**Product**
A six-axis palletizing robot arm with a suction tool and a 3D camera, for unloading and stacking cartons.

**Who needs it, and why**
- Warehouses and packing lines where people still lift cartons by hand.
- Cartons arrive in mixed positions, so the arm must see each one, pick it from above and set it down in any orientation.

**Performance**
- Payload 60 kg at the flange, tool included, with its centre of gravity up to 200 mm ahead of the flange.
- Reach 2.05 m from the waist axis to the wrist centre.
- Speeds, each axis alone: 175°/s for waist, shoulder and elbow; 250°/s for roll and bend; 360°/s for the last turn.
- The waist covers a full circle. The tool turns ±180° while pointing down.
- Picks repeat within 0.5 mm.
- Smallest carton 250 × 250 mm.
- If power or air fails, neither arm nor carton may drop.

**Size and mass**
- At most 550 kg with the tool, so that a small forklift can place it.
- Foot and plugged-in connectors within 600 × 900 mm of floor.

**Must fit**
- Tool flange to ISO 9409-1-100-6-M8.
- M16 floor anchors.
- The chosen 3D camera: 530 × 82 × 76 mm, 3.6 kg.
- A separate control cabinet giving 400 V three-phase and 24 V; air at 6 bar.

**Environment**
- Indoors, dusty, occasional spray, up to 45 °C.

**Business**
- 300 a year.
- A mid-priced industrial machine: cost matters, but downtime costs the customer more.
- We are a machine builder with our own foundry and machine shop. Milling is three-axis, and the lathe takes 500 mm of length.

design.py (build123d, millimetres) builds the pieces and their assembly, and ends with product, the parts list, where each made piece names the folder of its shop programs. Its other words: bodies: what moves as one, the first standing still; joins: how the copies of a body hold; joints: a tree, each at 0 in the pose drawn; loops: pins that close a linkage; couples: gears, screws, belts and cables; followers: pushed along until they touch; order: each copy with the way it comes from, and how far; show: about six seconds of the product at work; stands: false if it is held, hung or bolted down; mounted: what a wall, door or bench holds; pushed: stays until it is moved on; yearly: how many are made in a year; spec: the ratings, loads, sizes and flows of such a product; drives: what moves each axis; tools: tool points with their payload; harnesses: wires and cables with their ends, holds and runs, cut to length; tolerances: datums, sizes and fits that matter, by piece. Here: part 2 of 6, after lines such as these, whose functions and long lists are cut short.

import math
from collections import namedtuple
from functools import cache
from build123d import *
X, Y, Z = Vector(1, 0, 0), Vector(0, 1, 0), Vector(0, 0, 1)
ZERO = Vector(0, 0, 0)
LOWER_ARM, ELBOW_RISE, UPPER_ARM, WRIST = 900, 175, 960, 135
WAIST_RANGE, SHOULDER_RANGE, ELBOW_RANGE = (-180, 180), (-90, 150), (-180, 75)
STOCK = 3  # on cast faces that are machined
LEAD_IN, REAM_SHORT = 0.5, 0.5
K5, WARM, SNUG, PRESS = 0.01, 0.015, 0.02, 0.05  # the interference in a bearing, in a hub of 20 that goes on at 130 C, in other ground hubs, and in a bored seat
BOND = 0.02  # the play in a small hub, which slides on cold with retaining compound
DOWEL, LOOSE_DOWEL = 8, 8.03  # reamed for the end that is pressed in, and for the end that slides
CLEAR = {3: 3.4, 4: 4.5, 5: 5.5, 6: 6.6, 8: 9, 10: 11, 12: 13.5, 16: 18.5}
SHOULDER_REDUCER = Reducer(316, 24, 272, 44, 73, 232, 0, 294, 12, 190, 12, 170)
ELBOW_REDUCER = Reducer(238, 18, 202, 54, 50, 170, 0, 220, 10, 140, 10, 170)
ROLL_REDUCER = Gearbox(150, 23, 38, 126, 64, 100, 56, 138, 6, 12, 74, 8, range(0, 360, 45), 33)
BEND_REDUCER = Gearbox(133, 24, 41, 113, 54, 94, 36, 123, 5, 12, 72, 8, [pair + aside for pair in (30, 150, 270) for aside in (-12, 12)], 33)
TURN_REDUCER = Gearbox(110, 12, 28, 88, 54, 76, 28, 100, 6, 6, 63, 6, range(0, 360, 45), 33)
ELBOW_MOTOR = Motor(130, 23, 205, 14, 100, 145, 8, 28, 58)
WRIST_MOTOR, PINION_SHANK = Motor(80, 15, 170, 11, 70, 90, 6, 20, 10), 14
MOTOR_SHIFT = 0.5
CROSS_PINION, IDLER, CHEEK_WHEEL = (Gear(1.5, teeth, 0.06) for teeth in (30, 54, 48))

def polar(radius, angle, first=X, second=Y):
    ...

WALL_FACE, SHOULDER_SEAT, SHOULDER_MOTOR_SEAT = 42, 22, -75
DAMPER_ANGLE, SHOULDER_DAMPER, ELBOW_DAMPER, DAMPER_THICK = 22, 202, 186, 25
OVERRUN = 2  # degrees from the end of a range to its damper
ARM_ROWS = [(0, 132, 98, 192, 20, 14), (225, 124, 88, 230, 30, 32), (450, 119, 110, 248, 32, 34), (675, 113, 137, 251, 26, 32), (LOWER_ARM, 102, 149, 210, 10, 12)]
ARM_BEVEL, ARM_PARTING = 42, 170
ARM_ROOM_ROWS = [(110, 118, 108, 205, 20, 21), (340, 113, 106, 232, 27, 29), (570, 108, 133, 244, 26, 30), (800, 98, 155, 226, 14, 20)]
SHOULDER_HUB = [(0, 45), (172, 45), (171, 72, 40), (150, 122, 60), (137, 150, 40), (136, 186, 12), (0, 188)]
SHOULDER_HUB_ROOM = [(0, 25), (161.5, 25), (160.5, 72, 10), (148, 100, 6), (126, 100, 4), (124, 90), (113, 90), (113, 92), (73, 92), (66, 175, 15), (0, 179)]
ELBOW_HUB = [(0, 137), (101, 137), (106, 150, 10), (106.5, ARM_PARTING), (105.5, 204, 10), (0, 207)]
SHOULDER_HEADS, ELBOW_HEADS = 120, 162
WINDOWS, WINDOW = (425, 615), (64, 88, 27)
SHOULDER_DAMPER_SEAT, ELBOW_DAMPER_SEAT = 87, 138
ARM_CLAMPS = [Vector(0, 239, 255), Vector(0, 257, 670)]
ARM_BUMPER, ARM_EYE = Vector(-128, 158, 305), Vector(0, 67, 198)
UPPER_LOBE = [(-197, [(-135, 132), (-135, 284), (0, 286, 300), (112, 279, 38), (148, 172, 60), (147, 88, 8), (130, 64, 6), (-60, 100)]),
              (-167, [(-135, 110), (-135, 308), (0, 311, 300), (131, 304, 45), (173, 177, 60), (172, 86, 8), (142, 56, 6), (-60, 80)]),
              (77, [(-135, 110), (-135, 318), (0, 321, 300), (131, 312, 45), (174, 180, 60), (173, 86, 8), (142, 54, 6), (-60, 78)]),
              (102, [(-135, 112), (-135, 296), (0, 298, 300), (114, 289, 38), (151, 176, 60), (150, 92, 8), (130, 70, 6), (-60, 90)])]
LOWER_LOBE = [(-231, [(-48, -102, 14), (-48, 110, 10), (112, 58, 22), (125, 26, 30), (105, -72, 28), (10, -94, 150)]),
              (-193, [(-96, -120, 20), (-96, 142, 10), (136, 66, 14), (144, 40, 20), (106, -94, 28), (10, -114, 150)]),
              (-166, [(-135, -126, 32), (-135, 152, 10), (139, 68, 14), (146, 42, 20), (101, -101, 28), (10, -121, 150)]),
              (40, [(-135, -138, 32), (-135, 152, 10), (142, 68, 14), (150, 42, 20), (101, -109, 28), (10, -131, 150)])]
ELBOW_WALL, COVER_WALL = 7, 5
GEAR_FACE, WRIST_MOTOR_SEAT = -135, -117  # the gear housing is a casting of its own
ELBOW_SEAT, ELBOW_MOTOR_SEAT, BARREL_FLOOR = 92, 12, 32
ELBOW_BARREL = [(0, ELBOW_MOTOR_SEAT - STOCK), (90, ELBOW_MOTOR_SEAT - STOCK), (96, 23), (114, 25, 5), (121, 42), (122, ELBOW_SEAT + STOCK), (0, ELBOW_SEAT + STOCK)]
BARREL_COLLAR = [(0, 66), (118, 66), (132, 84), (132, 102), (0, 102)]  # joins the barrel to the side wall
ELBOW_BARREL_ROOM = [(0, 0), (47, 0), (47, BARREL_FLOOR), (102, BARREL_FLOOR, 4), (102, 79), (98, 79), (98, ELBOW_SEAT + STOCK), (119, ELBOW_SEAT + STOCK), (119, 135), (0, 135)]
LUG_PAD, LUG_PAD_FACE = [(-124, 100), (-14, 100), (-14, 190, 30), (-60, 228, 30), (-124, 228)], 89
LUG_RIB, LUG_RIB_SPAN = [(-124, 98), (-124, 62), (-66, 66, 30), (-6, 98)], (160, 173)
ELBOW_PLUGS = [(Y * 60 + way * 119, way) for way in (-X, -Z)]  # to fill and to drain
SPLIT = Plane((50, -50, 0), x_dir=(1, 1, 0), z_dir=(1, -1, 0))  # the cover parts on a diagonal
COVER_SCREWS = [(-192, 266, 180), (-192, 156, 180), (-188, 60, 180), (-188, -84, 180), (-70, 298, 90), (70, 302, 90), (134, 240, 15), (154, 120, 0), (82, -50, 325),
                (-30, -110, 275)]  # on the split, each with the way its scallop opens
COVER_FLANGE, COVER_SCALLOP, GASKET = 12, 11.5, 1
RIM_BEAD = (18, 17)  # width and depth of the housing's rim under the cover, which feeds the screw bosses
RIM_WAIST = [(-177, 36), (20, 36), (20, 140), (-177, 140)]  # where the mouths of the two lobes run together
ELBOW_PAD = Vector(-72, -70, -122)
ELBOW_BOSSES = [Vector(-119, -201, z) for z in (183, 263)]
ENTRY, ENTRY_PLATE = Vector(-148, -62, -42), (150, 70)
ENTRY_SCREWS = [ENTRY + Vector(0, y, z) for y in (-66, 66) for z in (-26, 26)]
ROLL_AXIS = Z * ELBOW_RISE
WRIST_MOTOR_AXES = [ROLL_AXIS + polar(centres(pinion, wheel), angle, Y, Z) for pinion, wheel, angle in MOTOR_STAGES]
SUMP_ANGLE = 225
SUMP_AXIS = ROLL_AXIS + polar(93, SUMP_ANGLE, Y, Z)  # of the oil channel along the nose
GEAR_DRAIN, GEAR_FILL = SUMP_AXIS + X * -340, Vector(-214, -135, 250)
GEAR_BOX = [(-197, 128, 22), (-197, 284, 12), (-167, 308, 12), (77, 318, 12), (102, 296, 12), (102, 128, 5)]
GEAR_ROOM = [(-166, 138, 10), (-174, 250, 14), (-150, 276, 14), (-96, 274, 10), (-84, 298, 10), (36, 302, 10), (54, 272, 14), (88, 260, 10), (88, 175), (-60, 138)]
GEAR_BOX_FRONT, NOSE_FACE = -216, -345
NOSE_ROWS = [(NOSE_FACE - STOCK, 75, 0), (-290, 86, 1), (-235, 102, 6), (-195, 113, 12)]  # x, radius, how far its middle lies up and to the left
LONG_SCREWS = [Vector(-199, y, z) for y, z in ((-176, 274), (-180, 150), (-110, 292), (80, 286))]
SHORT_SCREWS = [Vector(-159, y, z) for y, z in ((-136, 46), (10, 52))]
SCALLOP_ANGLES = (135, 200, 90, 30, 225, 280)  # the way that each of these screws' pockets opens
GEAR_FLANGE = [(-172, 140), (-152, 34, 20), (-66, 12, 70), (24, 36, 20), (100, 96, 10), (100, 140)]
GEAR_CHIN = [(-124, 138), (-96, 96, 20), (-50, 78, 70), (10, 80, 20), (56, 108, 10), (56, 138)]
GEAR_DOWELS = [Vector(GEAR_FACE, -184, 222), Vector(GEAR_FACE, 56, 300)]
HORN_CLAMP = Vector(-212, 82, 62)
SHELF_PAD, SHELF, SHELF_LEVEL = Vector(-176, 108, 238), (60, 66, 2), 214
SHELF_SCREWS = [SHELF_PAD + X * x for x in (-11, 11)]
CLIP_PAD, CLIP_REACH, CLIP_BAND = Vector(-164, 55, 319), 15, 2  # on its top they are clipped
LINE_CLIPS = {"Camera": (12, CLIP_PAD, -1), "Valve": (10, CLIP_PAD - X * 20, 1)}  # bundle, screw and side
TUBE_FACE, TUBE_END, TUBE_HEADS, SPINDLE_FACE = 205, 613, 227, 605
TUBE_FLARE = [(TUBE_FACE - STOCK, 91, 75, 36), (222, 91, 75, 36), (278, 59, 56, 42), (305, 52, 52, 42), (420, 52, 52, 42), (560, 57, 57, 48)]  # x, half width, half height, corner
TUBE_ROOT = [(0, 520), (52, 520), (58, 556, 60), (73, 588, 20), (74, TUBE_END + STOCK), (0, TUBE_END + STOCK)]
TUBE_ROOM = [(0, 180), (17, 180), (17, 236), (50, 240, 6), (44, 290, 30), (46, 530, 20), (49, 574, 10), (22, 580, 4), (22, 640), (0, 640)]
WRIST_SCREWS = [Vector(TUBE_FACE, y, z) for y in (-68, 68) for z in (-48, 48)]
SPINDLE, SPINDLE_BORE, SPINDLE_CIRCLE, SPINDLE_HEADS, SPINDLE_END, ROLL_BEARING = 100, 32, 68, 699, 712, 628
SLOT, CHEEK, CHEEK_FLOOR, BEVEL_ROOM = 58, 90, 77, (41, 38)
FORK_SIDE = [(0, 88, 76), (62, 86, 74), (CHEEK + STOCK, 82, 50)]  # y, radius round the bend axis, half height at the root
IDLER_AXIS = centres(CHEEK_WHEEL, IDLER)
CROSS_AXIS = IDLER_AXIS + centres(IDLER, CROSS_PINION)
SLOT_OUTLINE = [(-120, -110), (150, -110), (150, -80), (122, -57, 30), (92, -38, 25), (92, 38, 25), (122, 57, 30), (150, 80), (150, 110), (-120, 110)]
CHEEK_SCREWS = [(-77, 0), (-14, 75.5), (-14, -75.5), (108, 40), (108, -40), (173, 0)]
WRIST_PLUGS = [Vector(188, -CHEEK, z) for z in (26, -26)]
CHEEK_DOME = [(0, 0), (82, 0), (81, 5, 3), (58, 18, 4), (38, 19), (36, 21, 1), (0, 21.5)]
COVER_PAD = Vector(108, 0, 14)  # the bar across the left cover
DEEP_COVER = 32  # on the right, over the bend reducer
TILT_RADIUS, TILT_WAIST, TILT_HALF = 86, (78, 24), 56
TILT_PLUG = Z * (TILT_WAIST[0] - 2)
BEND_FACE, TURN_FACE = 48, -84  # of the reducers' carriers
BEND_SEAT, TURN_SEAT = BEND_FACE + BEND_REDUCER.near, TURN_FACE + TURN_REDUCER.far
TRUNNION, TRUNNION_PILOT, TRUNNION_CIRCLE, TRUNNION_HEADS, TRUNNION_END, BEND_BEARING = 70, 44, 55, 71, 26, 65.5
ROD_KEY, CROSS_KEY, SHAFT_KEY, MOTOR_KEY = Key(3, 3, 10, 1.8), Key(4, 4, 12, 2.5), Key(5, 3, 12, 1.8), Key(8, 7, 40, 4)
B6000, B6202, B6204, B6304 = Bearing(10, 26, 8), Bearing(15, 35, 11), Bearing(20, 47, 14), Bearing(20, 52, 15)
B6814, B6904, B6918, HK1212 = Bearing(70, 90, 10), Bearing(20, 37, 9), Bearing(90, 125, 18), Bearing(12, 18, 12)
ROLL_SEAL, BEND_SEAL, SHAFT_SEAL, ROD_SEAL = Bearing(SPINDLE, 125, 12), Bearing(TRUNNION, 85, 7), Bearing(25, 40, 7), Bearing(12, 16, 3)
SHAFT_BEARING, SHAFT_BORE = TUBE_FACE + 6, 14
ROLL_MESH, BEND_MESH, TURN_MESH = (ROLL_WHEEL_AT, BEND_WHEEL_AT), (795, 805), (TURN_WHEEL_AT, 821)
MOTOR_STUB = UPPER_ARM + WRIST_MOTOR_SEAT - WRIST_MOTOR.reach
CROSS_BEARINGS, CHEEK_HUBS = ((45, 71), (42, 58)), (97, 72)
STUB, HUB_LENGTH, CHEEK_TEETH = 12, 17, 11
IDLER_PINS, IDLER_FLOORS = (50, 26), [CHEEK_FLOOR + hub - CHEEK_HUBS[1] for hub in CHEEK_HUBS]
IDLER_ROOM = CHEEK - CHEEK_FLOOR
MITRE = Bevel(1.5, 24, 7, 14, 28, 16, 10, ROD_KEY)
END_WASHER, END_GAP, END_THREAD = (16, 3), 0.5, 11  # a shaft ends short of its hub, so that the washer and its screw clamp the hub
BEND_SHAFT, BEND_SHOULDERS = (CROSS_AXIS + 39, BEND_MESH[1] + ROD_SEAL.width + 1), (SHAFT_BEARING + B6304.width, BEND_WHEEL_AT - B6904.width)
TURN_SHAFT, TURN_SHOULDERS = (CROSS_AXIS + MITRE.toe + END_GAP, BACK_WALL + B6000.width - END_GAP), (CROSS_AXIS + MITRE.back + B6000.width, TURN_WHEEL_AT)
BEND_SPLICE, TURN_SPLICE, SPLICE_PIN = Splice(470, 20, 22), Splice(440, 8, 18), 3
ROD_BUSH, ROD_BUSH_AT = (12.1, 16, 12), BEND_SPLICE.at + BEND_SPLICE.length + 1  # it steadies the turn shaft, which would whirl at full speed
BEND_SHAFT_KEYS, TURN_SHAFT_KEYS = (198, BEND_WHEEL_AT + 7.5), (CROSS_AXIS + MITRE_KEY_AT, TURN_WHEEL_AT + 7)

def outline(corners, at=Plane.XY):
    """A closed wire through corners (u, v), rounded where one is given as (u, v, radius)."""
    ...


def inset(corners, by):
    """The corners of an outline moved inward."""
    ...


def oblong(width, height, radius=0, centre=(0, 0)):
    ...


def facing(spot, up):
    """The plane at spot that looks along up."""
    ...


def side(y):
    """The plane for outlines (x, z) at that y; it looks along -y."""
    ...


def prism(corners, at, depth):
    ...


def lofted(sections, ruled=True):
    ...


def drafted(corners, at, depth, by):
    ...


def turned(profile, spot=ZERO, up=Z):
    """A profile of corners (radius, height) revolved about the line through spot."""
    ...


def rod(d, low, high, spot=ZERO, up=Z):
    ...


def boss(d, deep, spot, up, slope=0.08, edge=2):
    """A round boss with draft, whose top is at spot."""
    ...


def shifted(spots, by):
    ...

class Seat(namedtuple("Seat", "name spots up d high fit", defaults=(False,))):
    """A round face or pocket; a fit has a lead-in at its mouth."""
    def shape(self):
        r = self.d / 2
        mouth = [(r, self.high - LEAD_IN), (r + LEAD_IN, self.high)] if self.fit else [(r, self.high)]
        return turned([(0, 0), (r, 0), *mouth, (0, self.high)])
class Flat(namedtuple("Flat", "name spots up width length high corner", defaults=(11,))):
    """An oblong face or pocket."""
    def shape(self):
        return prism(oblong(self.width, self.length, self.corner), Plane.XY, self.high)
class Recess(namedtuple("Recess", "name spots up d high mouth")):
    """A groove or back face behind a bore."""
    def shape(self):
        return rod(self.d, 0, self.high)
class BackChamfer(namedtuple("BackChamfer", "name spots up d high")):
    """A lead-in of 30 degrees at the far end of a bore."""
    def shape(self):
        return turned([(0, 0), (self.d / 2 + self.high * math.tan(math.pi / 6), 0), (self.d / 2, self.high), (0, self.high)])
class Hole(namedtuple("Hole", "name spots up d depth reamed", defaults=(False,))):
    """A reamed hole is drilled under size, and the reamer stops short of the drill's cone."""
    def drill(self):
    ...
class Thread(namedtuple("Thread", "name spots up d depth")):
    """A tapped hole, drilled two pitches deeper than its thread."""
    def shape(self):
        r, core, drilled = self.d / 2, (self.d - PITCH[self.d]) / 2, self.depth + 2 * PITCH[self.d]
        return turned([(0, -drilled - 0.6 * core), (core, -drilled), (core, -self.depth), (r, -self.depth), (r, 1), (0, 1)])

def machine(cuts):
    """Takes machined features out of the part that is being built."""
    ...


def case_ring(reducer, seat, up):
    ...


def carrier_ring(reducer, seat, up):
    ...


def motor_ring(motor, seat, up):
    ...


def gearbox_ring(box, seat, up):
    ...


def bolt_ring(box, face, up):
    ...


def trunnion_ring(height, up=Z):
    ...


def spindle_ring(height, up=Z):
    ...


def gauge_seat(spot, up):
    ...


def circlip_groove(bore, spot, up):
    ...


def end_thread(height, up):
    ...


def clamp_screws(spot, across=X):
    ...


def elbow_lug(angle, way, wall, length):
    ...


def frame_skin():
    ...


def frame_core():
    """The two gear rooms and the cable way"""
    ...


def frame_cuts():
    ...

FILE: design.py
def make_turning_frame():
    with BuildPart() as frame:
        add(frame_skin())
        add(frame_core(), mode=Mode.SUBTRACT)
        machine(frame_cuts())
    return frame.part


# ======== Lower arm

def arm_beam(rows, bevel, draft=0):
    """Eight-sided sections with blended corners; the broad faces are crowned, and the narrow ones have draft from a seam along the parting."""
    def section(half, inner, outer, low, high):
        near, far = ((half - draft * abs(y - ARM_PARTING), y, 9) for y in (inner + low, outer - high))
        right = [(half - bevel, inner + 2, 18), near, *[(half + 1, ARM_PARTING), (half, ARM_PARTING + 2)] * (draft > 0), far, (half - bevel, outer - 2, 18)]
        return [(0, inner, 60), *right, (0, outer, 60), *((-u, *rest) for u, *rest in right[::-1])]
    return lofted([(section(*row[1:]), Plane.XY.offset(row[0])) for row in rows], ruled=False)


def damper_places():
    """Each damper's origin is the middle of its striking face, on its seat."""
    return [Plane(centre + polar(radius, way * DAMPER_ANGLE, along, X), x_dir=polar(way, way * DAMPER_ANGLE + 90, along, X), z_dir=-Y)
            for centre, radius, along in ((Y * SHOULDER_DAMPER_SEAT, SHOULDER_DAMPER, Z), (Vector(0, ELBOW_DAMPER_SEAT, LOWER_ARM), ELBOW_DAMPER, -Z)) for way in (-1, 1)]


def damper_screws():
    return [place.from_local_coords((-26, 0, 0)) for place in damper_places()]


@cache
def lower_arm_skin():
    with BuildPart() as skin:
        add(arm_beam(ARM_ROWS, ARM_BEVEL, 0.02))
        add(turned(SHOULDER_HUB, ZERO, Y))
        add(turned(ELBOW_HUB, Z * LOWER_ARM, Y))
        for seat, z, way in ((SHOULDER_DAMPER_SEAT, SHOULDER_DAMPER - 4, 1), (ELBOW_DAMPER_SEAT, LOWER_ARM - ELBOW_DAMPER + 4, -1)):
            add(drafted(oblong(178, 66, 10), facing(Vector(0, seat + 18, z), -Y), 20, 4))  # damper pad
            add(drafted(oblong(160, 14, 6), facing(Vector(0, seat + 8, z + way * 38), -Y), 14, 2))  # ridge
        for left, right in (damper_places()[:2], damper_places()[2:]):  # the backing between two dampers
            corners = [place.from_local_coords((-40, v, -4)) for place in (left, right) for v in (-24, 24)]
            add(drafted([(c.X, c.Z, 8) for c in corners], side(corners[0].Y), DAMPER_THICK + 1, 1))
        add([drafted(oblong(84, 42, 10), facing(spot - Y * 14, Y), 14, 3) for spot in ARM_CLAMPS])
        add(lofted([(inset(oblong(60, 66, 8), by), facing(ARM_BUMPER + X * x, -X)) for x, by in ((14, 0), (0.5, 1.5), (-2, 4))]))  # bumper pad; facing leaves its cast bevel
    return skin.part


@cache
def lower_arm_core():
    with BuildPart() as core:
        add(arm_beam(ARM_ROOM_ROWS, ARM_BEVEL - 5))
        add([rod(276, 0, 300, ZERO, Y), rod(216, 0, 300, Z * LOWER_ARM, Y)], mode=Mode.SUBTRACT)
        add([prism(oblong(*WINDOW, (0, z)), side(165), 90) for z in WINDOWS])
        add(turned(SHOULDER_HUB_ROOM, ZERO, Y))
        add(turned([(0, 120), (48, 120), (40, 195, 10), (0, 198)], Z * LOWER_ARM, Y))
        add(turned([(81, SHOULDER_HEADS + 2, 2), (123, SHOULDER_HEADS + 2, 8), (128, 235), (0, 235), (0, 196), (12, 196), (75, 191, 14)], ZERO, Y))  # round the screw heads
        add(turned([(56, ELBOW_HEADS + 2, 2), (93, ELBOW_HEADS + 2, 8), (98, 250), (0, 250), (0, 213), (12, 213), (48, 209, 10)], Z * LOWER_ARM, Y))
    return core.part


def lower_arm_cuts():
    shoulder, elbow = Y * (SHOULDER_SEAT + SHOULDER_REDUCER.face), Vector(0, ELBOW_SEAT + ELBOW_REDUCER.face, LOWER_ARM)
    return [Thread("threads for the fixture", [Y * 196, Vector(0, 213, LOWER_ARM)], Y, 8, 20),
            Seat("shoulder carrier register", [shoulder], -Y, SHOULDER_REDUCER.carrier, 5, True),
            Seat("elbow carrier register", [elbow], -Y, ELBOW_REDUCER.carrier, 5, True),
            Hole("shoulder screw holes", carrier_ring(SHOULDER_REDUCER, shoulder, Y), -Y, CLEAR[12], 29),
            Hole("elbow screw holes", carrier_ring(ELBOW_REDUCER, elbow, Y), -Y, CLEAR[10], 24),
            Seat("damper seats", [place.from_local_coords((-18, 0, 0)) for place in damper_places()], -Y, 56, DAMPER_THICK),
            Thread("damper threads", damper_screws(), -Y, 6, 12),
            Seat("seat for the lifting tackle", [ARM_EYE], -Y, 24, 3),
            Thread("thread for the lifting tackle", [ARM_EYE], -Y, 8, 14),
            Flat("bumper pad", [ARM_BUMPER + Vector(-12, 32, 0)], -Y, 24, 90, 66),
            Seat("shoulder screw seats", carrier_ring(SHOULDER_REDUCER, Y * SHOULDER_HEADS, Y), Y, 23, 4),
            Seat("elbow screw seats", carrier_ring(ELBOW_REDUCER, Vector(0, ELBOW_HEADS, LOWER_ARM), Y), Y, 22, 4),
            Thread("clamp threads", [spot for clamp in ARM_CLAMPS for spot in clamp_screws(clamp)], Y, 6, 12),
            Thread("bumper thread", [ARM_BUMPER], -X, 6, 12),
            gauge_seat(Vector(-171.5, 52, 0), -X),
            gauge_seat(Vector(-106, 156, LOWER_ARM), -X)]


def make_lower_arm():
    with BuildPart() as arm:
        add(lower_arm_skin())
        add(lower_arm_core(), mode=Mode.SUBTRACT)
        machine(lower_arm_cuts())
    return arm.part


# ======== Elbow housing and its cover

def lobe(rows, wall=0):
    """One lobe of the elbow, or with a wall the room in it."""
    steps = [(wall, 0.5 * wall), (0.4 * wall, wall), (0, wall), (-wall, 0.6 * wall if rows is UPPER_LOBE else wall)]
    return lofted([(inset(corners, by), side(y + step)) for (y, corners), (step, by) in zip(rows, steps)])


@cache
def elbow_skin():
    with BuildPart() as skin:
        add(lobe(UPPER_LOBE))
        add(lobe(LOWER_LOBE))
    return skin.part


def elbow_room(wall):
    with BuildPart() as room:
        add(lobe(UPPER_LOBE, wall))
        add(lobe(LOWER_LOBE, wall))
        add([turned([(0, -20), (8, -20, 4), (9.5, 0), (9, COVER_FLANGE), (0, COVER_FLANGE)], spot, SPLIT.z_dir) for spot in cover_screws(0)], mode=Mode.SUBTRACT)
    return room.part


def cover_screws(height):
    return [SPLIT.from_local_coords((u, v, height)) for u, v, _ in COVER_SCREWS]


def gear_flange(x0, x1):
    """The lower part of the joint between elbow housing and gear housing."""
    return drafted(GEAR_FLANGE, Plane.YZ.offset(x0), x1 - x0, 1)


@cache
def elbow_housing_skin():
    with BuildPart() as skin:
        add(elbow_skin())
        add(turned(ELBOW_BARREL, ZERO, Y))
        add(prism(inset(GEAR_BOX, 0.5), Plane.YZ.offset(GEAR_FACE - STOCK), 8))
        add(gear_flange(GEAR_FACE + 18, GEAR_FACE - STOCK))
        add(drafted(oblong(ENTRY_PLATE[0] + 14, ENTRY_PLATE[1] + 14, 12), facing(ENTRY + X * 16, -X), 18, 4))
        add([boss(22, 10, spot, -Y) for spot in ELBOW_BOSSES])
        add(drafted(oblong(64, 30, 8), facing(ELBOW_PAD, -Z), 18, 6))  # calibration pad
        add(elbow_lug(180 + ELBOW_RANGE[0] + DAMPER_ANGLE + OVERRUN, 1, 102, 46))
        split(bisect_by=SPLIT.offset(STOCK), keep=Keep.BOTTOM)
    return skin.part


@cache
def elbow_housing_core():
    """The motor room, the reducer's room and the holes between them"""
    room, mouth = elbow_room(ELBOW_WALL), elbow_room(RIM_BEAD[0])
    with BuildPart() as core:
        add(room)
        split(bisect_by=SPLIT.offset(-RIM_BEAD[1]), keep=Keep.BOTTOM)
        add(mouth)
        add(room & prism(RIM_WAIST, Plane.YZ.offset(-110), 232))
        add(drafted(oblong(54, 20, 7), facing(ELBOW_PAD + Z * 8, -Z), 18, 6))
        split(bisect_by=Plane.YZ.offset(WRIST_MOTOR_SEAT + STOCK), keep=Keep.TOP)
        split(bisect_by=SPLIT.offset(30), keep=Keep.BOTTOM)
        add([turned(profile, ZERO, Y) for profile in (ELBOW_BARREL, BARREL_COLLAR)], mode=Mode.SUBTRACT)
        low, high = LUG_RIB_SPAN
        add([drafted(LUG_PAD, side(99), 99 - LUG_PAD_FACE, 8), prism(LUG_RIB, Plane.XY.offset(low), high - low)], mode=Mode.SUBTRACT)
        add(turned(ELBOW_BARREL_ROOM, ZERO, Y))
        add([rod(WRIST_MOTOR.spigot - 2 * STOCK, GEAR_FACE - 30, WRIST_MOTOR_SEAT + 10, axis, X) for axis in WRIST_MOTOR_AXES])
        add(prism(oblong(ENTRY_PLATE[0] - 34, ENTRY_PLATE[1] - 18, 14), facing(ENTRY - X * 17, X), 60))
    return core.part


def elbow_housing_cuts():
    face, seat = X * GEAR_FACE, Y * ELBOW_SEAT
    wall = WRIST_MOTOR_SEAT - GEAR_FACE
    return [Thread("threads for the user's equipment", ELBOW_BOSSES, -Y, 8, 8),
            Seat("reducer face", [seat], Y, ELBOW_REDUCER.flange + 8, 12),
            Seat("reducer register", [seat - Y * 14], Y, ELBOW_REDUCER.spigot, 14, True),
            Thread("reducer threads", case_ring(ELBOW_REDUCER, seat, Y), Y, 10, 20),
            Seat("elbow motor register", [Y * (ELBOW_MOTOR_SEAT - 4)], Y, ELBOW_MOTOR.spigot, BARREL_FLOOR - ELBOW_MOTOR_SEAT + 4, True),
            Recess("elbow motor face", [Y * (ELBOW_MOTOR_SEAT - 4)], Y, 174, 4, ELBOW_MOTOR.spigot),
            BackChamfer("lead-in for the spigot", [Y * ELBOW_MOTOR_SEAT], Y, ELBOW_MOTOR.spigot, 1),
            Thread("elbow motor threads", motor_ring(ELBOW_MOTOR, Y * BARREL_FLOOR, Y), Y, 8, 23),
            Flat("gear housing face", [face + Vector(0, -48, 166)], -X, 312, 316, 5),
            Seat("wrist motor registers", shifted(WRIST_MOTOR_AXES, X * (WRIST_MOTOR_SEAT + 4)), -X, WRIST_MOTOR.spigot + MOTOR_SHIFT, wall + 4, True),
            Recess("wrist motor faces", shifted(WRIST_MOTOR_AXES, X * (WRIST_MOTOR_SEAT + 4)), -X, 104, 4, WRIST_MOTOR.spigot),
            BackChamfer("lead-ins for the spigots", shifted(WRIST_MOTOR_AXES, X * WRIST_MOTOR_SEAT), -X, WRIST_MOTOR.spigot + MOTOR_SHIFT, 1),
            Thread("wrist motor threads", [spot for axis in WRIST_MOTOR_AXES for spot in motor_ring(WRIST_MOTOR, axis + face, X)], -X, 6, wall + 2),
            Seat("turn shaft bearing seat", [ROLL_AXIS + face + X * (B6000.width + 1)], -X, B6000.outer, B6000.width + 1, True),  # the bearing floats
            Seat("relief for its inner ring and end washer", [ROLL_AXIS + face + X * (B6000.width + 5)], -X, 22, 4),
            Thread("gear housing threads", [Vector(GEAR_FACE, spot.Y, spot.Z) for spot in LONG_SCREWS + SHORT_SCREWS], -X, 10, 19),
            Hole("dowel holes", GEAR_DOWELS, -X, DOWEL, 14, True),
            *(cut for spot, way in ELBOW_PLUGS for cut in (Seat("oil plug seat", [spot], way, 24, 4), Thread("oil plug thread", [spot], way, 12, 16))),
            gauge_seat(Vector(-122, 84, 0), -X),
            Flat("cable entry face", [ENTRY], -X, ENTRY_PLATE[0] + 18, ENTRY_PLATE[1] + 18, 4),
            Thread("cable entry threads", ENTRY_SCREWS, -X, 6, 14),
            Flat("cover face", [SPLIT.from_local_coords((-14, 96, 0))], SPLIT.z_dir, 420, 470, 5),
            Thread("cover threads", cover_screws(0), SPLIT.z_dir, 6, 14)]


def make_elbow_housing():
    with BuildPart() as housing:
        add(elbow_housing_skin())
        add(elbow_housing_core(), mode=Mode.SUBTRACT)
        machine(elbow_housing_cuts())
    return housing.part


def screw_wells(radius, floor):
    well = drafted(oblong(40, 2 * radius, radius - 0.5, (20 - radius, 0)), Plane.XY.offset(floor), 240, -5)
    return [SPLIT.location * Pos(u, v) * Rot(0, 0, angle) * well for u, v, angle in COVER_SCREWS]


@cache
def elbow_cover_skin():
    with BuildPart() as skin:
        add(elbow_skin())
        split(bisect_by=SPLIT.offset(GASKET - STOCK), keep=Keep.TOP)
        add(screw_wells(COVER_SCALLOP, GASKET + COVER_FLANGE), mode=Mode.SUBTRACT)
    return skin.part


@cache
def elbow_cover_core():
    with BuildPart() as core:
        add(lobe(UPPER_LOBE, COVER_WALL))
        add(lobe(LOWER_LOBE, COVER_WALL))
        add(prism(oblong(70, 22, 4, (95, 68)), side(-160), 30))
        split(bisect_by=SPLIT.offset(-8), keep=Keep.TOP)
        add(screw_wells(COVER_SCALLOP + 4.5, -10), mode=Mode.SUBTRACT)
    return core.part


def elbow_cover_cuts():
    return [Flat("rim", [SPLIT.from_local_coords((-14, 96, GASKET))], -SPLIT.z_dir, 420, 470, 5),
            Hole("screw holes", cover_screws(GASKET), -SPLIT.z_dir, CLEAR[6], COVER_FLANGE + 1)]


@cache
def make_elbow_cover():
    with BuildPart() as cover:
        add(elbow_cover_skin())
        add(elbow_cover_core(), mode=Mode.SUBTRACT)
        machine(elbow_cover_cuts())
    return cover.part


# ======== Gear housing, the nose of the elbow

@cache
def gear_housing_skin():
    rear = GEAR_FACE + STOCK
    with BuildPart() as skin:
        add(lofted([(inset(GEAR_BOX, by), Plane.YZ.offset(x)) for x, by in ((rear, 0), (-188, 1.5), (-203, 7), (GEAR_BOX_FRONT, 24))]))
        add(Solid.make_loft([Wire.make_circle(radius, facing(ROLL_AXIS + Vector(x, -off, off), X)) for x, radius, off in NOSE_ROWS]))
        x, radius, off = NOSE_ROWS[-1]
        add(turned([(0, x), (radius, x), (radius + 1.5, rear), (0, rear)], ROLL_AXIS + Vector(0, -off, off), X))
        add(gear_flange(rear, -161))
        add(lofted([(inset(GEAR_FLANGE, 2), Plane.YZ.offset(-160)), (GEAR_CHIN, Plane.YZ.offset(-200))]))
        for spot, angle in zip(LONG_SCREWS + SHORT_SCREWS, SCALLOP_ANGLES):
            add(drafted(oblong(60, 24, 11.5, (18, 0)), Plane(spot - X * 2, x_dir=polar(1, angle, Y, Z), z_dir=-X), 44, -1.5), mode=Mode.SUBTRACT)
        add(turned([(0, -342), (15, -342, 6), (19, -260, 60), (27, -236, 20), (30, -150), (0, -150)], SUMP_AXIS, X))
        web = Plane(SUMP_AXIS + X * -150, x_dir=polar(1, SUMP_ANGLE, Y, Z), z_dir=-X)
        add(drafted(oblong(44, 38, 0, (-18, 0)), web, 188, 5))
        add(drafted(oblong(36, 124, 8, (82, 84)), Plane.YZ.offset(rear), HORN_CLAMP.X - 2 - rear, 2))  # horn for the stop lug and the cable bracket
        add(drafted(oblong(42, 30, 5, (SHELF_PAD.X, SHELF_PAD.Z)), side(SHELF_PAD.Y - 16), -19, 2))
        add(drafted(oblong(52, 18, 2, (CLIP_PAD.Y, CLIP_PAD.Z - 5.5)), Plane.YZ.offset(rear), CLIP_PAD.X - 29 - rear, 1))
        add(elbow_lug(180 - ELBOW_RANGE[1] - DAMPER_ANGLE - OVERRUN, -1, 99, 40))
    return skin.part


@cache
def gear_housing_core():
    """The gear room, its oil channel and the spindle's way"""
    bearing, seat = ROLL_BEARING + B6918.width - UPPER_ARM, SPINDLE_END + ROLL_REDUCER.near - UPPER_ARM
    way = B6918.outer / 2 - STOCK
    with BuildPart() as core:
        add(drafted(GEAR_ROOM, Plane.YZ.offset(-100), -102, 2))
        add(turned([(0, -380), (way, -380), (way, bearing + 5), (69, bearing + 10, 6), (77, seat - 28, 6), (way, seat - 23), (way, seat + STOCK), (87, seat + STOCK, 2), (91, -100), (0, -100)],
                   ROLL_AXIS, X))
        add(turned([(0, -290), (9, -290, 4), (13, -200), (20, -152), (72, -150, 2), (73, -100), (0, -100)], SUMP_AXIS, X))
    return core.part


def gear_housing_cuts():
    bearing, seat = ROLL_BEARING + B6918.width + 1 - UPPER_ARM, ROLL_AXIS + X * (SPINDLE_END + ROLL_REDUCER.near - UPPER_ARM)
    return [gauge_seat(ROLL_AXIS + Vector(NOSE_FACE + 8, 0, 77), Z),
            Flat("joint face", [Vector(GEAR_FACE, -48, 166)], X, 312, 320, 5),
            Seat("roll reducer face", [seat], X, ROLL_REDUCER.flange + 4, 5),
            Seat("roll reducer register", [seat - X * 26], X, ROLL_REDUCER.body, 26, True),
            Thread("roll reducer threads", gearbox_ring(ROLL_REDUCER, seat, X), X, 6, 17),
            Hole("dowel holes", GEAR_DOWELS, X, LOOSE_DOWEL, 14, True),
            Hole("long screw holes", [Vector(GEAR_FACE, spot.Y, spot.Z) for spot in LONG_SCREWS], X, CLEAR[10], 66),
            Hole("short screw holes", [Vector(GEAR_FACE, spot.Y, spot.Z) for spot in SHORT_SCREWS], X, CLEAR[10], 26),
            Seat("nose face", [ROLL_AXIS + X * NOSE_FACE], -X, 156, 5),
            Seat("bearing and seal seat", [ROLL_AXIS + X * (bearing + 8)], -X, B6918.outer, bearing + 8 - NOSE_FACE, True),
            Seat("long screw seats", LONG_SCREWS, -X, 20, 30),
            Seat("short screw seats", SHORT_SCREWS, -X, 22, 4),
            Seat("oil plug seats", [GEAR_DRAIN, GEAR_FILL], -X, 28, 4),
            Thread("oil plug threads", [GEAR_DRAIN, GEAR_FILL], -X, 12, 16),
            Hole("drain", [GEAR_DRAIN], -X, 10, 54),
            Flat("clamp pad", [HORN_CLAMP - Z * 2], -X, 44, 84, 4),
            Thread("clamp threads", clamp_screws(HORN_CLAMP, Z), -X, 6, 14),
            Flat("shelf pad", [SHELF_PAD], Y, 52, 40, 4),
            Thread("shelf threads", SHELF_SCREWS, Y, 6, 11.5),
            Flat("clip pad", [CLIP_PAD], Z, 84, 64, 4),
            Thread("clip threads", [spot for _, spot, _ in LINE_CLIPS.values()], Z, 5, 9)]


def make_gear_housing():
    with BuildPart() as housing:
        add(gear_housing_skin())
        add(gear_housing_core(), mode=Mode.SUBTRACT)
        machine(gear_housing_cuts())
    return housing.part


# ======== Arm tube

def crowned(wide, high, corner):
    """A rounded oblong of those half sizes, whose top and bottom rise to the parting."""
    low = high - wide / 40
    return [(-wide, -low, corner), (0, -high), (wide, -low, corner), (wide, low, corner), (0, high), (-wide, low, corner)]


@cache
def tube_skin():
    with BuildPart() as skin:
        add(lofted([(crowned(wide, high, corner), Plane.YZ.offset(x)) for x, wide, high, corner in TUBE_FLARE]))
        add(turned(TUBE_ROOT, ZERO, X))
        add(boss(22, 16, Vector(574, -70, 0), -Y))
    return skin.part


def tube_core():
    return turned(TUBE_ROOM, ZERO, X)


def wrist_dowels():
    return [Vector(TUBE_FACE, -72, 14), Vector(TUBE_FACE, 72, 0)]

def tube_cuts():
    return [Flat("wrist face", [X * TUBE_FACE], -X, 190, 160, 5),
            Seat("shaft bearing seat", [X * BEND_SHOULDERS[0]], -X, B6304.outer, BEND_SHOULDERS[0] - TUBE_FACE, True),
            Seat("shaft seal bore", [X * (BEND_SHOULDERS[0] + 8)], -X, SHAFT_SEAL.outer, 8, True),
            circlip_groove(B6304.outer, X * SHAFT_BEARING, -X),
            Hole("wrist screw holes", WRIST_SCREWS, -X, CLEAR[10], 24),
            Hole("dowel holes", wrist_dowels(), -X, DOWEL, 14, True),
            Seat("end face", [X * TUBE_END], X, 154, 5),
            Seat("spindle register", [X * SPINDLE_FACE], X, SPINDLE, TUBE_END - SPINDLE_FACE, True),
            Thread("spindle threads", spindle_ring(SPINDLE_FACE, X), X, 8, 18),
            gauge_seat(Vector(TUBE_END - 10, 0, 73.5), Z),
            *(Flat("screw pockets", [Vector(TUBE_HEADS + 25, y, way * 37) for y in (-76, 76)], Z * way, 50, 44, 42, 6) for way in (1, -1)),
            Thread("thread for a cable holder", [Vector(574, -70, 0)], -Y, 8, 10)]


def make_arm_tube():
    with BuildPart() as tube:
        add(tube_skin())
        add(tube_core(), mode=Mode.SUBTRACT)
        machine(tube_cuts())
    return tube.part


# ======== Wrist

@cache
def fork_skin():
    def cheek(radius, root):
        return [(-radius, -radius, radius - 1), (30, -radius, 90), (110, -root, 120), (TUBE_FACE + STOCK, -root), (TUBE_FACE + STOCK, root), (110, root, 120), (30, radius, 90), (-radius, radius, radius - 1)]
    rows = [(-y, radius, root) for y, radius, root in FORK_SIDE[:0:-1]] + FORK_SIDE
    with BuildPart() as skin:
        add(lofted([(cheek(radius, root), side(y)) for y, radius, root in rows]))
        add([drafted(oblong(24, 22, 8, (CHEEK_SCREWS[0][0] - 3, 0)), facing(way * SLOT, way), CHEEK + STOCK - SLOT, 1.5) for way in (Y, -Y)])  # bosses of the front screws
        _, wide, high, corner = TUBE_FLARE[0]
        add(drafted(crowned(wide - 1.5, high - 0.5, corner), Plane.YZ.offset(TUBE_FACE + STOCK), -30, 1))
    return skin.part


@cache
def fork_core():
    """The slot, the bevel gears' room and the pockets of the cheeks"""
    with BuildPart() as core:
        add(prism(SLOT_OUTLINE, side(SLOT), 2 * SLOT))
        for way, bore, floor in ((Y, BEND_REDUCER.body, BEND_SEAT), (-Y, BEND_SEAL.outer, CHEEK_FLOOR)):
            add([rod(bore - 2 * STOCK, 0, CHEEK, ZERO, way), rod(130, floor + STOCK, CHEEK + STOCK, ZERO, way)])
        add(prism([(CROSS_AXIS - 38, -44, 40), (225, -49), (225, 49), (CROSS_AXIS - 38, 44, 40)], side(BEVEL_ROOM[0]), sum(BEVEL_ROOM)))
    return core.part


def cheek_screws(way, y=CHEEK):
    return [Vector(x, 0, z) + way * y for x, z in CHEEK_SCREWS]


def idler_pin_foot(k):
    return IDLER_FLOORS[k] + IDLER_ROOM - 0.5 - IDLER_PINS[k]


def fork_cuts():
    deep, cuts = CHEEK - CHEEK_FLOOR, []
    for k, (way, face) in enumerate(((Y, CHEEK), (-Y, CHEEK_FLOOR))):
        cross, (inner, outer) = X * CROSS_AXIS, CROSS_BEARINGS[k]
        cuts += [Seat("idler pin bore", [X * IDLER_AXIS + way * idler_pin_foot(k)], way, HK1212.bore, face - idler_pin_foot(k), True),
                 Seat("cross bearing seat", [cross + way * inner], way, B6204.outer, face - inner, True),
                 Seat("way to the bevel gears", [cross + way * (BEVEL_ROOM[k] - 1)], way, 41, 6),
                 circlip_groove(B6204.outer, cross + way * (outer + B6204.width), way),
                 Thread("cover threads", cheek_screws(way), way, 5, 12)]
    return [gauge_seat(Vector(0, -70, 85), Z),
            *(Flat("cover face", [X * 62 + way * CHEEK], way, 312, 180, 5) for way in (Y, -Y)),
            Seat("bend reducer face", [Y * BEND_SEAT], Y, 136, CHEEK - BEND_SEAT),
            Seat("bend reducer register", [Y * (SLOT - 1)], Y, BEND_REDUCER.body, BEND_SEAT - SLOT + 1, True),
            Thread("bend reducer threads", gearbox_ring(BEND_REDUCER, Y * BEND_SEAT, Y), Y, 5, 9.5),
            *(Seat(f"{name} pocket", [Vector(x, -CHEEK_FLOOR, 0)], -Y, d, deep) for name, x, d in (("wheel", 0, 136), ("idler", IDLER_AXIS, 88), ("pinion", CROSS_AXIS, 54))),
            Seat("bend bearing seat", [Y * (0.5 - BEND_BEARING)], -Y, B6814.outer, CHEEK_FLOOR - BEND_BEARING + 0.5, True),  # the bearing floats; the reducer locates the tilt housing
            Seat("seal bore", [Y * (1 - SLOT)], -Y, BEND_SEAL.outer, BEND_BEARING - SLOT + 0.5, True),
            *cuts,
            Thread("oil plug threads", WRIST_PLUGS, -Y, 12, 14),
            Hole("oil ways", WRIST_PLUGS, -Y, 8, 56),
            Flat("tube face", [X * TUBE_FACE], X, 196, 164, 5),
            Thread("tube threads", WRIST_SCREWS, X, 10, 21),
            Hole("dowel holes", wrist_dowels(), X, LOOSE_DOWEL, 14, True)]


def make_wrist_fork():
    with BuildPart() as fork:
        add(fork_skin())
        add(fork_core(), mode=Mode.SUBTRACT)
        machine(fork_cuts())
    return fork.part


@cache
def wrist_cover_skin():
    tail = [(40, -68), (122, -48, 10), (124, -31, 6), (162, -31, 14), (181, -8, 8), (181, 8, 8), (162, 31, 14), (124, 31, 6), (122, 48, 10), (40, 68)]
    with BuildPart() as cover:
        add(turned([(0, -2), (82.4, -2), *CHEEK_DOME[2:]]))
        add(drafted(tail, Plane.XY.offset(-2), 10, 0.5))
        add(drafted(oblong(27, 98, 8, (COVER_PAD.X, 0)), Plane.XY.offset(7), COVER_PAD.Z - 7, 0.5))
    return cover.part


def wrist_cover_core():
    return turned([(0, -3), (64, -3), (54, 12, 6), (0, 16)])


def wrist_cover_cuts():
    spots = [Vector(x, y, 6) for x, y in CHEEK_SCREWS]
    return [Flat("joint face", [X * 48], -Z, 276, 176, 4), Seat("screw seats", spots, Z, 12, 9), Hole("screw holes", spots, Z, CLEAR[5], 7),
            Seat("relief for the end washer", [Vector(CROSS_AXIS, 0, 3.5)], -Z, 22, 3.5),
            Thread("threads for a cable holder", [COVER_PAD + Y * y for y in (-24, 24)], Z, 6, 8)]


def make_wrist_cover():
    with BuildPart() as cover:
        add(wrist_cover_skin())
        add(wrist_cover_core(), mode=Mode.SUBTRACT)
        machine(wrist_cover_cuts())
    return cover.part


@cache
def deep_cover_skin():
    tail = [(20, -73), (124, -49, 12), (162, -34, 14), (183, -10, 8), (183, 10, 8), (162, 34, 14), (124, 49, 12), (20, 73)]
    hump = [(0, -44), (80, -55, 40), *tail[1:-1], (80, 55, 40), (0, 44)]
    with BuildPart() as cover:
        add(turned([(0, -2), (82.4, -2), CHEEK_DOME[2], (66, 19, 8), (48, DEEP_COVER + 1, 6), (38, DEEP_COVER + 1.5), (36, DEEP_COVER + 4, 1), (0, DEEP_COVER + 4.5)]))
        add(drafted(tail, Plane.XY.offset(-2), 8, 0.5))
        add(drafted(inset(hump, 1), Plane.XY, DEEP_COVER, 1.5))
    return cover.part


@cache
def deep_cover_core():
    roof = DEEP_COVER - COVER_WALL
    with BuildPart() as core:
        add(turned([(0, -3), (69.5, -3), (68.5, 6, 2), (59, 16, 6), (44, roof, 4), (0, roof + 1)]))
        add([turned([(0, -3), (tip_radius(gear) + 3.5, -3), (tip_radius(gear) + 2.5, roof, 2), (0, roof)], X * x) for gear, x in ((IDLER, IDLER_AXIS), (CROSS_PINION, CROSS_AXIS))])
        add(boss(22, 6, Vector(IDLER_AXIS, 0, roof - 4), -Z), mode=Mode.SUBTRACT)
    return core.part


def deep_cover_screws():
    return [Vector(x, y, 6 if x < 0 else DEEP_COVER - 2) for x, y in CHEEK_SCREWS]


def deep_cover_cuts():
    low, high = deep_cover_screws()[:3], deep_cover_screws()[3:]
    return [Flat("joint face", [X * 48], -Z, 280, 176, 4), Seat("thrust face for the idler", [Vector(IDLER_AXIS, 0, IDLER_FLOORS[0] - CHEEK_FLOOR)], -Z, 28, 4),
            Seat("reliefs for the end washers", [Vector(x, 0, 28.5) for x in (0, CROSS_AXIS)], -Z, 22, 3),
            Seat("screw seats", low + high, Z, 12, 12), Hole("short screw holes", low, Z, CLEAR[5], 7), Hole("long screw holes", high, Z, CLEAR[5], DEEP_COVER - 1)]


def make_deep_cover():
    with BuildPart() as cover:
        add(deep_cover_skin())
        add(deep_cover_core(), mode=Mode.SUBTRACT)
        machine(deep_cover_cuts())
    return cover.part


@cache
def tilt_skin():
    """A drum, flush with the cheeks and waisted in the middle, with a flat below for the turn reducer."""
    (waist, half), wide = TILT_WAIST, TILT_HALF + 2
    right = [(waist, half, 2), (TILT_RADIUS, half + 2, 2), (TILT_RADIUS - 0.8, wide), (0, wide)]
    with BuildPart() as skin:
        add(turned([*((r, -y, *rest) for r, y, *rest in right[::-1]), *right], ZERO, Y))
        split(bisect_by=Plane.XY.offset(TURN_SEAT - 2), keep=Keep.TOP)
        add(rod(TURN_REDUCER.flange + 3, TURN_SEAT - 2, TURN_SEAT + 10))
    return skin.part


@cache
def tilt_core():
    """The room of the mitre gears, with a boss for the bend reducer's bolts and one for the trunnion"""
    right = [(0, 41), (24, 41, 3), (26, 32, 2), (46, 32, 2), (48, 41), (54, 42, 3), (55, 49, 2), (79, 49, 4), (79, 33, 3), (71, 30, 3)]
    left = [(71, -30, 3), (79, -33, 3), (79, -49, 4), (37, -49, 2), (35, -43, 2), (0, -43)]
    with BuildPart() as core:
        add(turned(right + left, ZERO, Y))
        split(bisect_by=Plane.XY.offset(TURN_SEAT + 16), keep=Keep.TOP)
        add([boss(24, 12, TILT_PLUG - Z * 11, -Z), boss(16, 12, Vector(13 - TILT_RADIUS, -42, 0), X)], mode=Mode.SUBTRACT)
        add([rod(TURN_REDUCER.body - 2 * STOCK, TURN_SEAT - 30, -32), rod(TRUNNION_PILOT - 2 * STOCK, 0, TILT_HALF + 24, ZERO, -Y)])
    return core.part


def tilt_cuts():
    seat = Z * TURN_SEAT
    return [*(Seat("side face", [way * TILT_HALF], way, 2 * TILT_RADIUS + 4, 5) for way in (Y, -Y)),
            Seat("carrier register", [Y * BEND_FACE], Y, BEND_REDUCER.carrier, TILT_HALF - BEND_FACE, True),
            Thread("carrier threads", bolt_ring(BEND_REDUCER, Y * BEND_FACE, Y), Y, 8, 19),
            Seat("trunnion register", [Y * -42], -Y, TRUNNION_PILOT, TILT_HALF - 42, True),
            Thread("trunnion threads", trunnion_ring(TILT_HALF, -Y), -Y, 5, 15),
            Flat("turn reducer face", [seat], -Z, 144, 130, 4),
            Seat("turn reducer register", [seat + Z * 27], -Z, TURN_REDUCER.body, 27, True),
            Thread("turn reducer threads", gearbox_ring(TURN_REDUCER, seat, Z), -Z, 6, 11),
            Seat("oil plug seat", [TILT_PLUG], Z, 24, 4),
            Thread("oil plug thread", [TILT_PLUG], Z, 12, 15),
            gauge_seat(Vector(0.4 - TILT_RADIUS, -42, 0), -X)]


def make_tilt_housing():
    with BuildPart() as housing:
        add(tilt_skin())
        add(tilt_core(), mode=Mode.SUBTRACT)
        machine(tilt_cuts())
    return housing.part


# ======== Gears and shafts

def chamfered(profile, size=LEAD_IN):
    """A turned profile with its square outside corners broken."""
    spots, out = [Vector(*corner) for corner in profile], []
    sense = sum(a.cross(b).Z for a, b in zip(spots, spots[1:] + spots[:1]))
    for k, spot in enumerate(spots):
        back, on = spots[k - 1] - spot, spots[(k + 1) % len(spots)] - spot
        square = spot.X and abs(back.dot(on)) < 1e-6 and on.cross(back).Z * sense > 0 and min(back.length, on.length) > 2 * size
        out += [(p.X, p.Y) for p in ([spot + back.normalized() * size, spot + on.normalized() * size] if square else [spot])]
    return out


def tip_radius(gear):
    return gear.module * (gear.teeth / 2 + 1 + gear.shift)


def flank(gear):
    """Radius and half angle of an involute tooth from root to tip."""
    pitch, pressure = gear.module * gear.teeth / 2, math.radians(20)
    base, tip = pitch * math.cos(pressure), tip_radius(gear)
    root = tip - 2.25 * gear.module
    half = (gear.module * (math.pi / 2 + 2 * gear.shift * math.tan(pressure)) - gear.backlash) / (2 * pitch) + math.tan(pressure) - pressure
    low = max(root, base)
    radii = [root] * (base > root) + [low, (low + tip) / 2, tip]
    return [(r, math.degrees(half - math.tan(a) + a)) for r in radii for a in [math.acos(min(1, base / r))]]


def teeth(gear):
    """The outline of a spur gear, with a tooth on +x."""
    edges, steps, pitch = [], flank(gear), 360 / gear.teeth
    for k in range(gear.teeth):
        rise, fall = ([polar(r, k * pitch + way * a) for r, a in steps] for way in (-1, 1))
        edges += [Edge.make_line(*rise[:2])] if len(steps) > 3 else []
        edges += [Edge.make_three_point_arc(*rise[-3:]), Edge.make_line(rise[-1], fall[-1]), Edge.make_three_point_arc(*fall[:-4:-1])]
        edges += [Edge.make_line(fall[1], fall[0])] if len(steps) > 3 else []
        edges.append(Edge.make_line(fall[0], polar(steps[0][0], (k + 1) * pitch - steps[0][1])))
    return Wire(edges)


def keyway_depth(key, bore):
    return bore / 2 + key.height - key.sunk + 0.2


def keyway(key, bore, low, high):
    return prism(oblong(keyway_depth(key, bore), key.width, 0, (keyway_depth(key, bore) / 2, 0)), Plane.XY.offset(low), high - low)


def key_seats(key, d, *heights):
    return Flat("key seat", [Vector(d / 2 - key.sunk, 0, z) for z in heights], X, key.width, key.length, key.sunk + 1, key.width / 2)


def keyed(key, d, height):
    """Where a key lies on its shaft."""
    return facing(Vector(d / 2 - key.sunk, 0, height), X).location


# A turned piece about z. gear: (Gear, from, to); hub: (Key, bore); cuts: milled and drilled
Round = namedtuple("Round", "profile gear hub cuts", defaults=(None, None, ()))


def round_piece(piece):
    heights = [z for _, z in piece.profile]
    with BuildPart() as part:
        with BuildSketch(Plane.XZ):
            add(Face(outline(piece.profile)))
        revolve(axis=Axis.Z)
        if piece.hub:
            add(keyway(*piece.hub, min(heights), max(heights)), mode=Mode.SUBTRACT)
        if piece.cuts:
            machine(piece.cuts)
        if piece.gear:
            gear, low, high = piece.gear
            gaps = Face(Wire.make_circle(tip_radius(gear) + 1), [teeth(gear)])
            extrude(Pos(0, 0, low) * gaps, high - low, Z, mode=Mode.SUBTRACT)
    return part.part


def snug(d):
    """The radius of a seat for a bearing."""
    return (d + K5) / 2


def sliding(d):
    """The radius of a seat for a small keyed hub."""
    return (d - BOND) / 2


def wheel(gear, bore, key, teeth, hub, end):
    """A keyed wheel, with a hub of that diameter from its teeth to end."""
    (near, far), tip = sorted(teeth, key=lambda z: abs(z - end)), tip_radius(gear)
    return Round(chamfered([(bore / 2, far), (tip, far), (tip, near), (hub / 2, near), (hub / 2, end), (bore / 2, end)]), (gear, *teeth), (key, bore))


def motor_pinion(gear, mesh):
    """Its shank is shrunk into the motor's hollow shaft."""
    tip, shank, low, high = tip_radius(gear), (PINION_SHANK + SNUG) / 2, mesh[0] - 0.5, mesh[1] + 0.5
    return Round(chamfered([(0, low), (tip, low), (tip, high), (10, high), (10, MOTOR_STUB), (shank, MOTOR_STUB), (shank, MOTOR_STUB + 22), (0, MOTOR_STUB + 22)]), (gear, low, high))


def stub_shaft(bevel, bearing, bearings, hub):
    """Two bearings against a collar, with a keyed seat and a shoulder for a bevel gear at one end and a spur gear at the other."""
    seat, journal, collar, toe, tail = sliding(bevel.bore), snug(bearing.bore), bearing.bore / 2 + 2.5, bevel.toe + END_GAP, hub + HUB_LENGTH - END_GAP
    steps = [(seat, toe, bevel.back), (journal, bevel.back, bearings[0] + bearing.width), (collar, bearings[0] + bearing.width, bearings[1]), (journal, bearings[1], hub), (sliding(STUB), hub, tail)]
    return Round(chamfered([(0, toe), *((r, z) for r, *ends in steps for z in ends), (0, tail)]),
                 cuts=[key_seats(bevel.key, bevel.bore, (bevel.toe + bevel.back) / 2), key_seats(CROSS_KEY, STUB, hub + HUB_LENGTH / 2), end_thread(toe, -Z), end_thread(tail, Z)])


def half_shaft(d, seat, end, shoulder, splice, inside, *cuts, hub_to=None, seal=None):
    """Ground shafting from a splice to one end, which is turned down; a taper behind the shoulder leads a seal's lip on. Up to hub_to, a hub slides on; a seal sits in the end."""
    way, r, s = math.copysign(1, shoulder - end), d / 2, snug(seat)
    lip = min(1, (r - s) / 3)
    tip, step = (sliding(seat), [(sliding(seat), hub_to - way * LEAD_IN), (s, hub_to)]) if hub_to else (s, [])
    mouth = seal_seat(seal, inside[-1][0], end) if seal else [(inside[-1][0], end)]
    return Round([*mouth, (tip - LEAD_IN, end), (tip, end + way * LEAD_IN), *step, (s, shoulder), (r - lip, shoulder), (r, shoulder + 2 * way * lip), (r, splice.at), *inside], cuts=cuts)


def seal_seat(seal, bore, end):
    r, floor = seal.outer / 2, BEND_MESH[1]
    return [(bore, floor), (r, floor), (r, end - LEAD_IN), (r + LEAD_IN, end)]


def tenon(splice, tight, bore):
    r, end = (splice.d + tight) / 2, splice.at + splice.length
    return [(r, splice.at), (r, end - LEAD_IN), (r - LEAD_IN, end), (bore / 2, end)]


def splice_pin_hole(d):
    return Hole("pin hole", [Vector(d / 2, 0, TURN_SPLICE.at + TURN_SPLICE.length / 2)], X, SPLICE_PIN, d + 1, True)


def long_shafts():
    tube, wire, seat, floor = SHAFT_SEAL.bore, ROD_SEAL.bore, ROD_BUSH_AT + ROD_BUSH[2], TURN_SPLICE.at + TURN_SPLICE.length + 1
    wide, narrow = BEND_SPLICE.d / 2, TURN_SPLICE.d / 2
    bend = (tenon(BEND_SPLICE, PRESS, SHAFT_BORE), [(wide + LEAD_IN, BEND_SPLICE.at), (wide, BEND_SPLICE.at + LEAD_IN), (wide, ROD_BUSH_AT), (ROD_BUSH[1] / 2, ROD_BUSH_AT), (ROD_BUSH[1] / 2, seat),
                                                    (SHAFT_BORE / 2, seat)])
    turn = (tenon(TURN_SPLICE, SNUG, 0), [(narrow, TURN_SPLICE.at), (narrow, floor), (narrow - 0.1, floor), (narrow - 0.1, floor + 1), (0, floor + 1)])
    halves = {}
    for k, tail in enumerate(("", " tail")):
        halves[f"Bend shaft{tail}"] = half_shaft(tube, B6304.bore, BEND_SHAFT[k], BEND_SHOULDERS[k], BEND_SPLICE, bend[k], key_seats(SHAFT_KEY, B6304.bore, BEND_SHAFT_KEYS[k]),
                                                 seal=ROD_SEAL if k else None)
        halves[f"Turn shaft{tail}"] = half_shaft(wire, B6000.bore, TURN_SHAFT[k], TURN_SHOULDERS[k], TURN_SPLICE, turn[k], key_seats(ROD_KEY, B6000.bore, TURN_SHAFT_KEYS[k]),
                                                 end_thread(TURN_SHAFT[k], Z if k else -Z), splice_pin_hole(wire if k else TURN_SPLICE.d), hub_to=None if k else CROSS_AXIS + MITRE.back)
    return halves
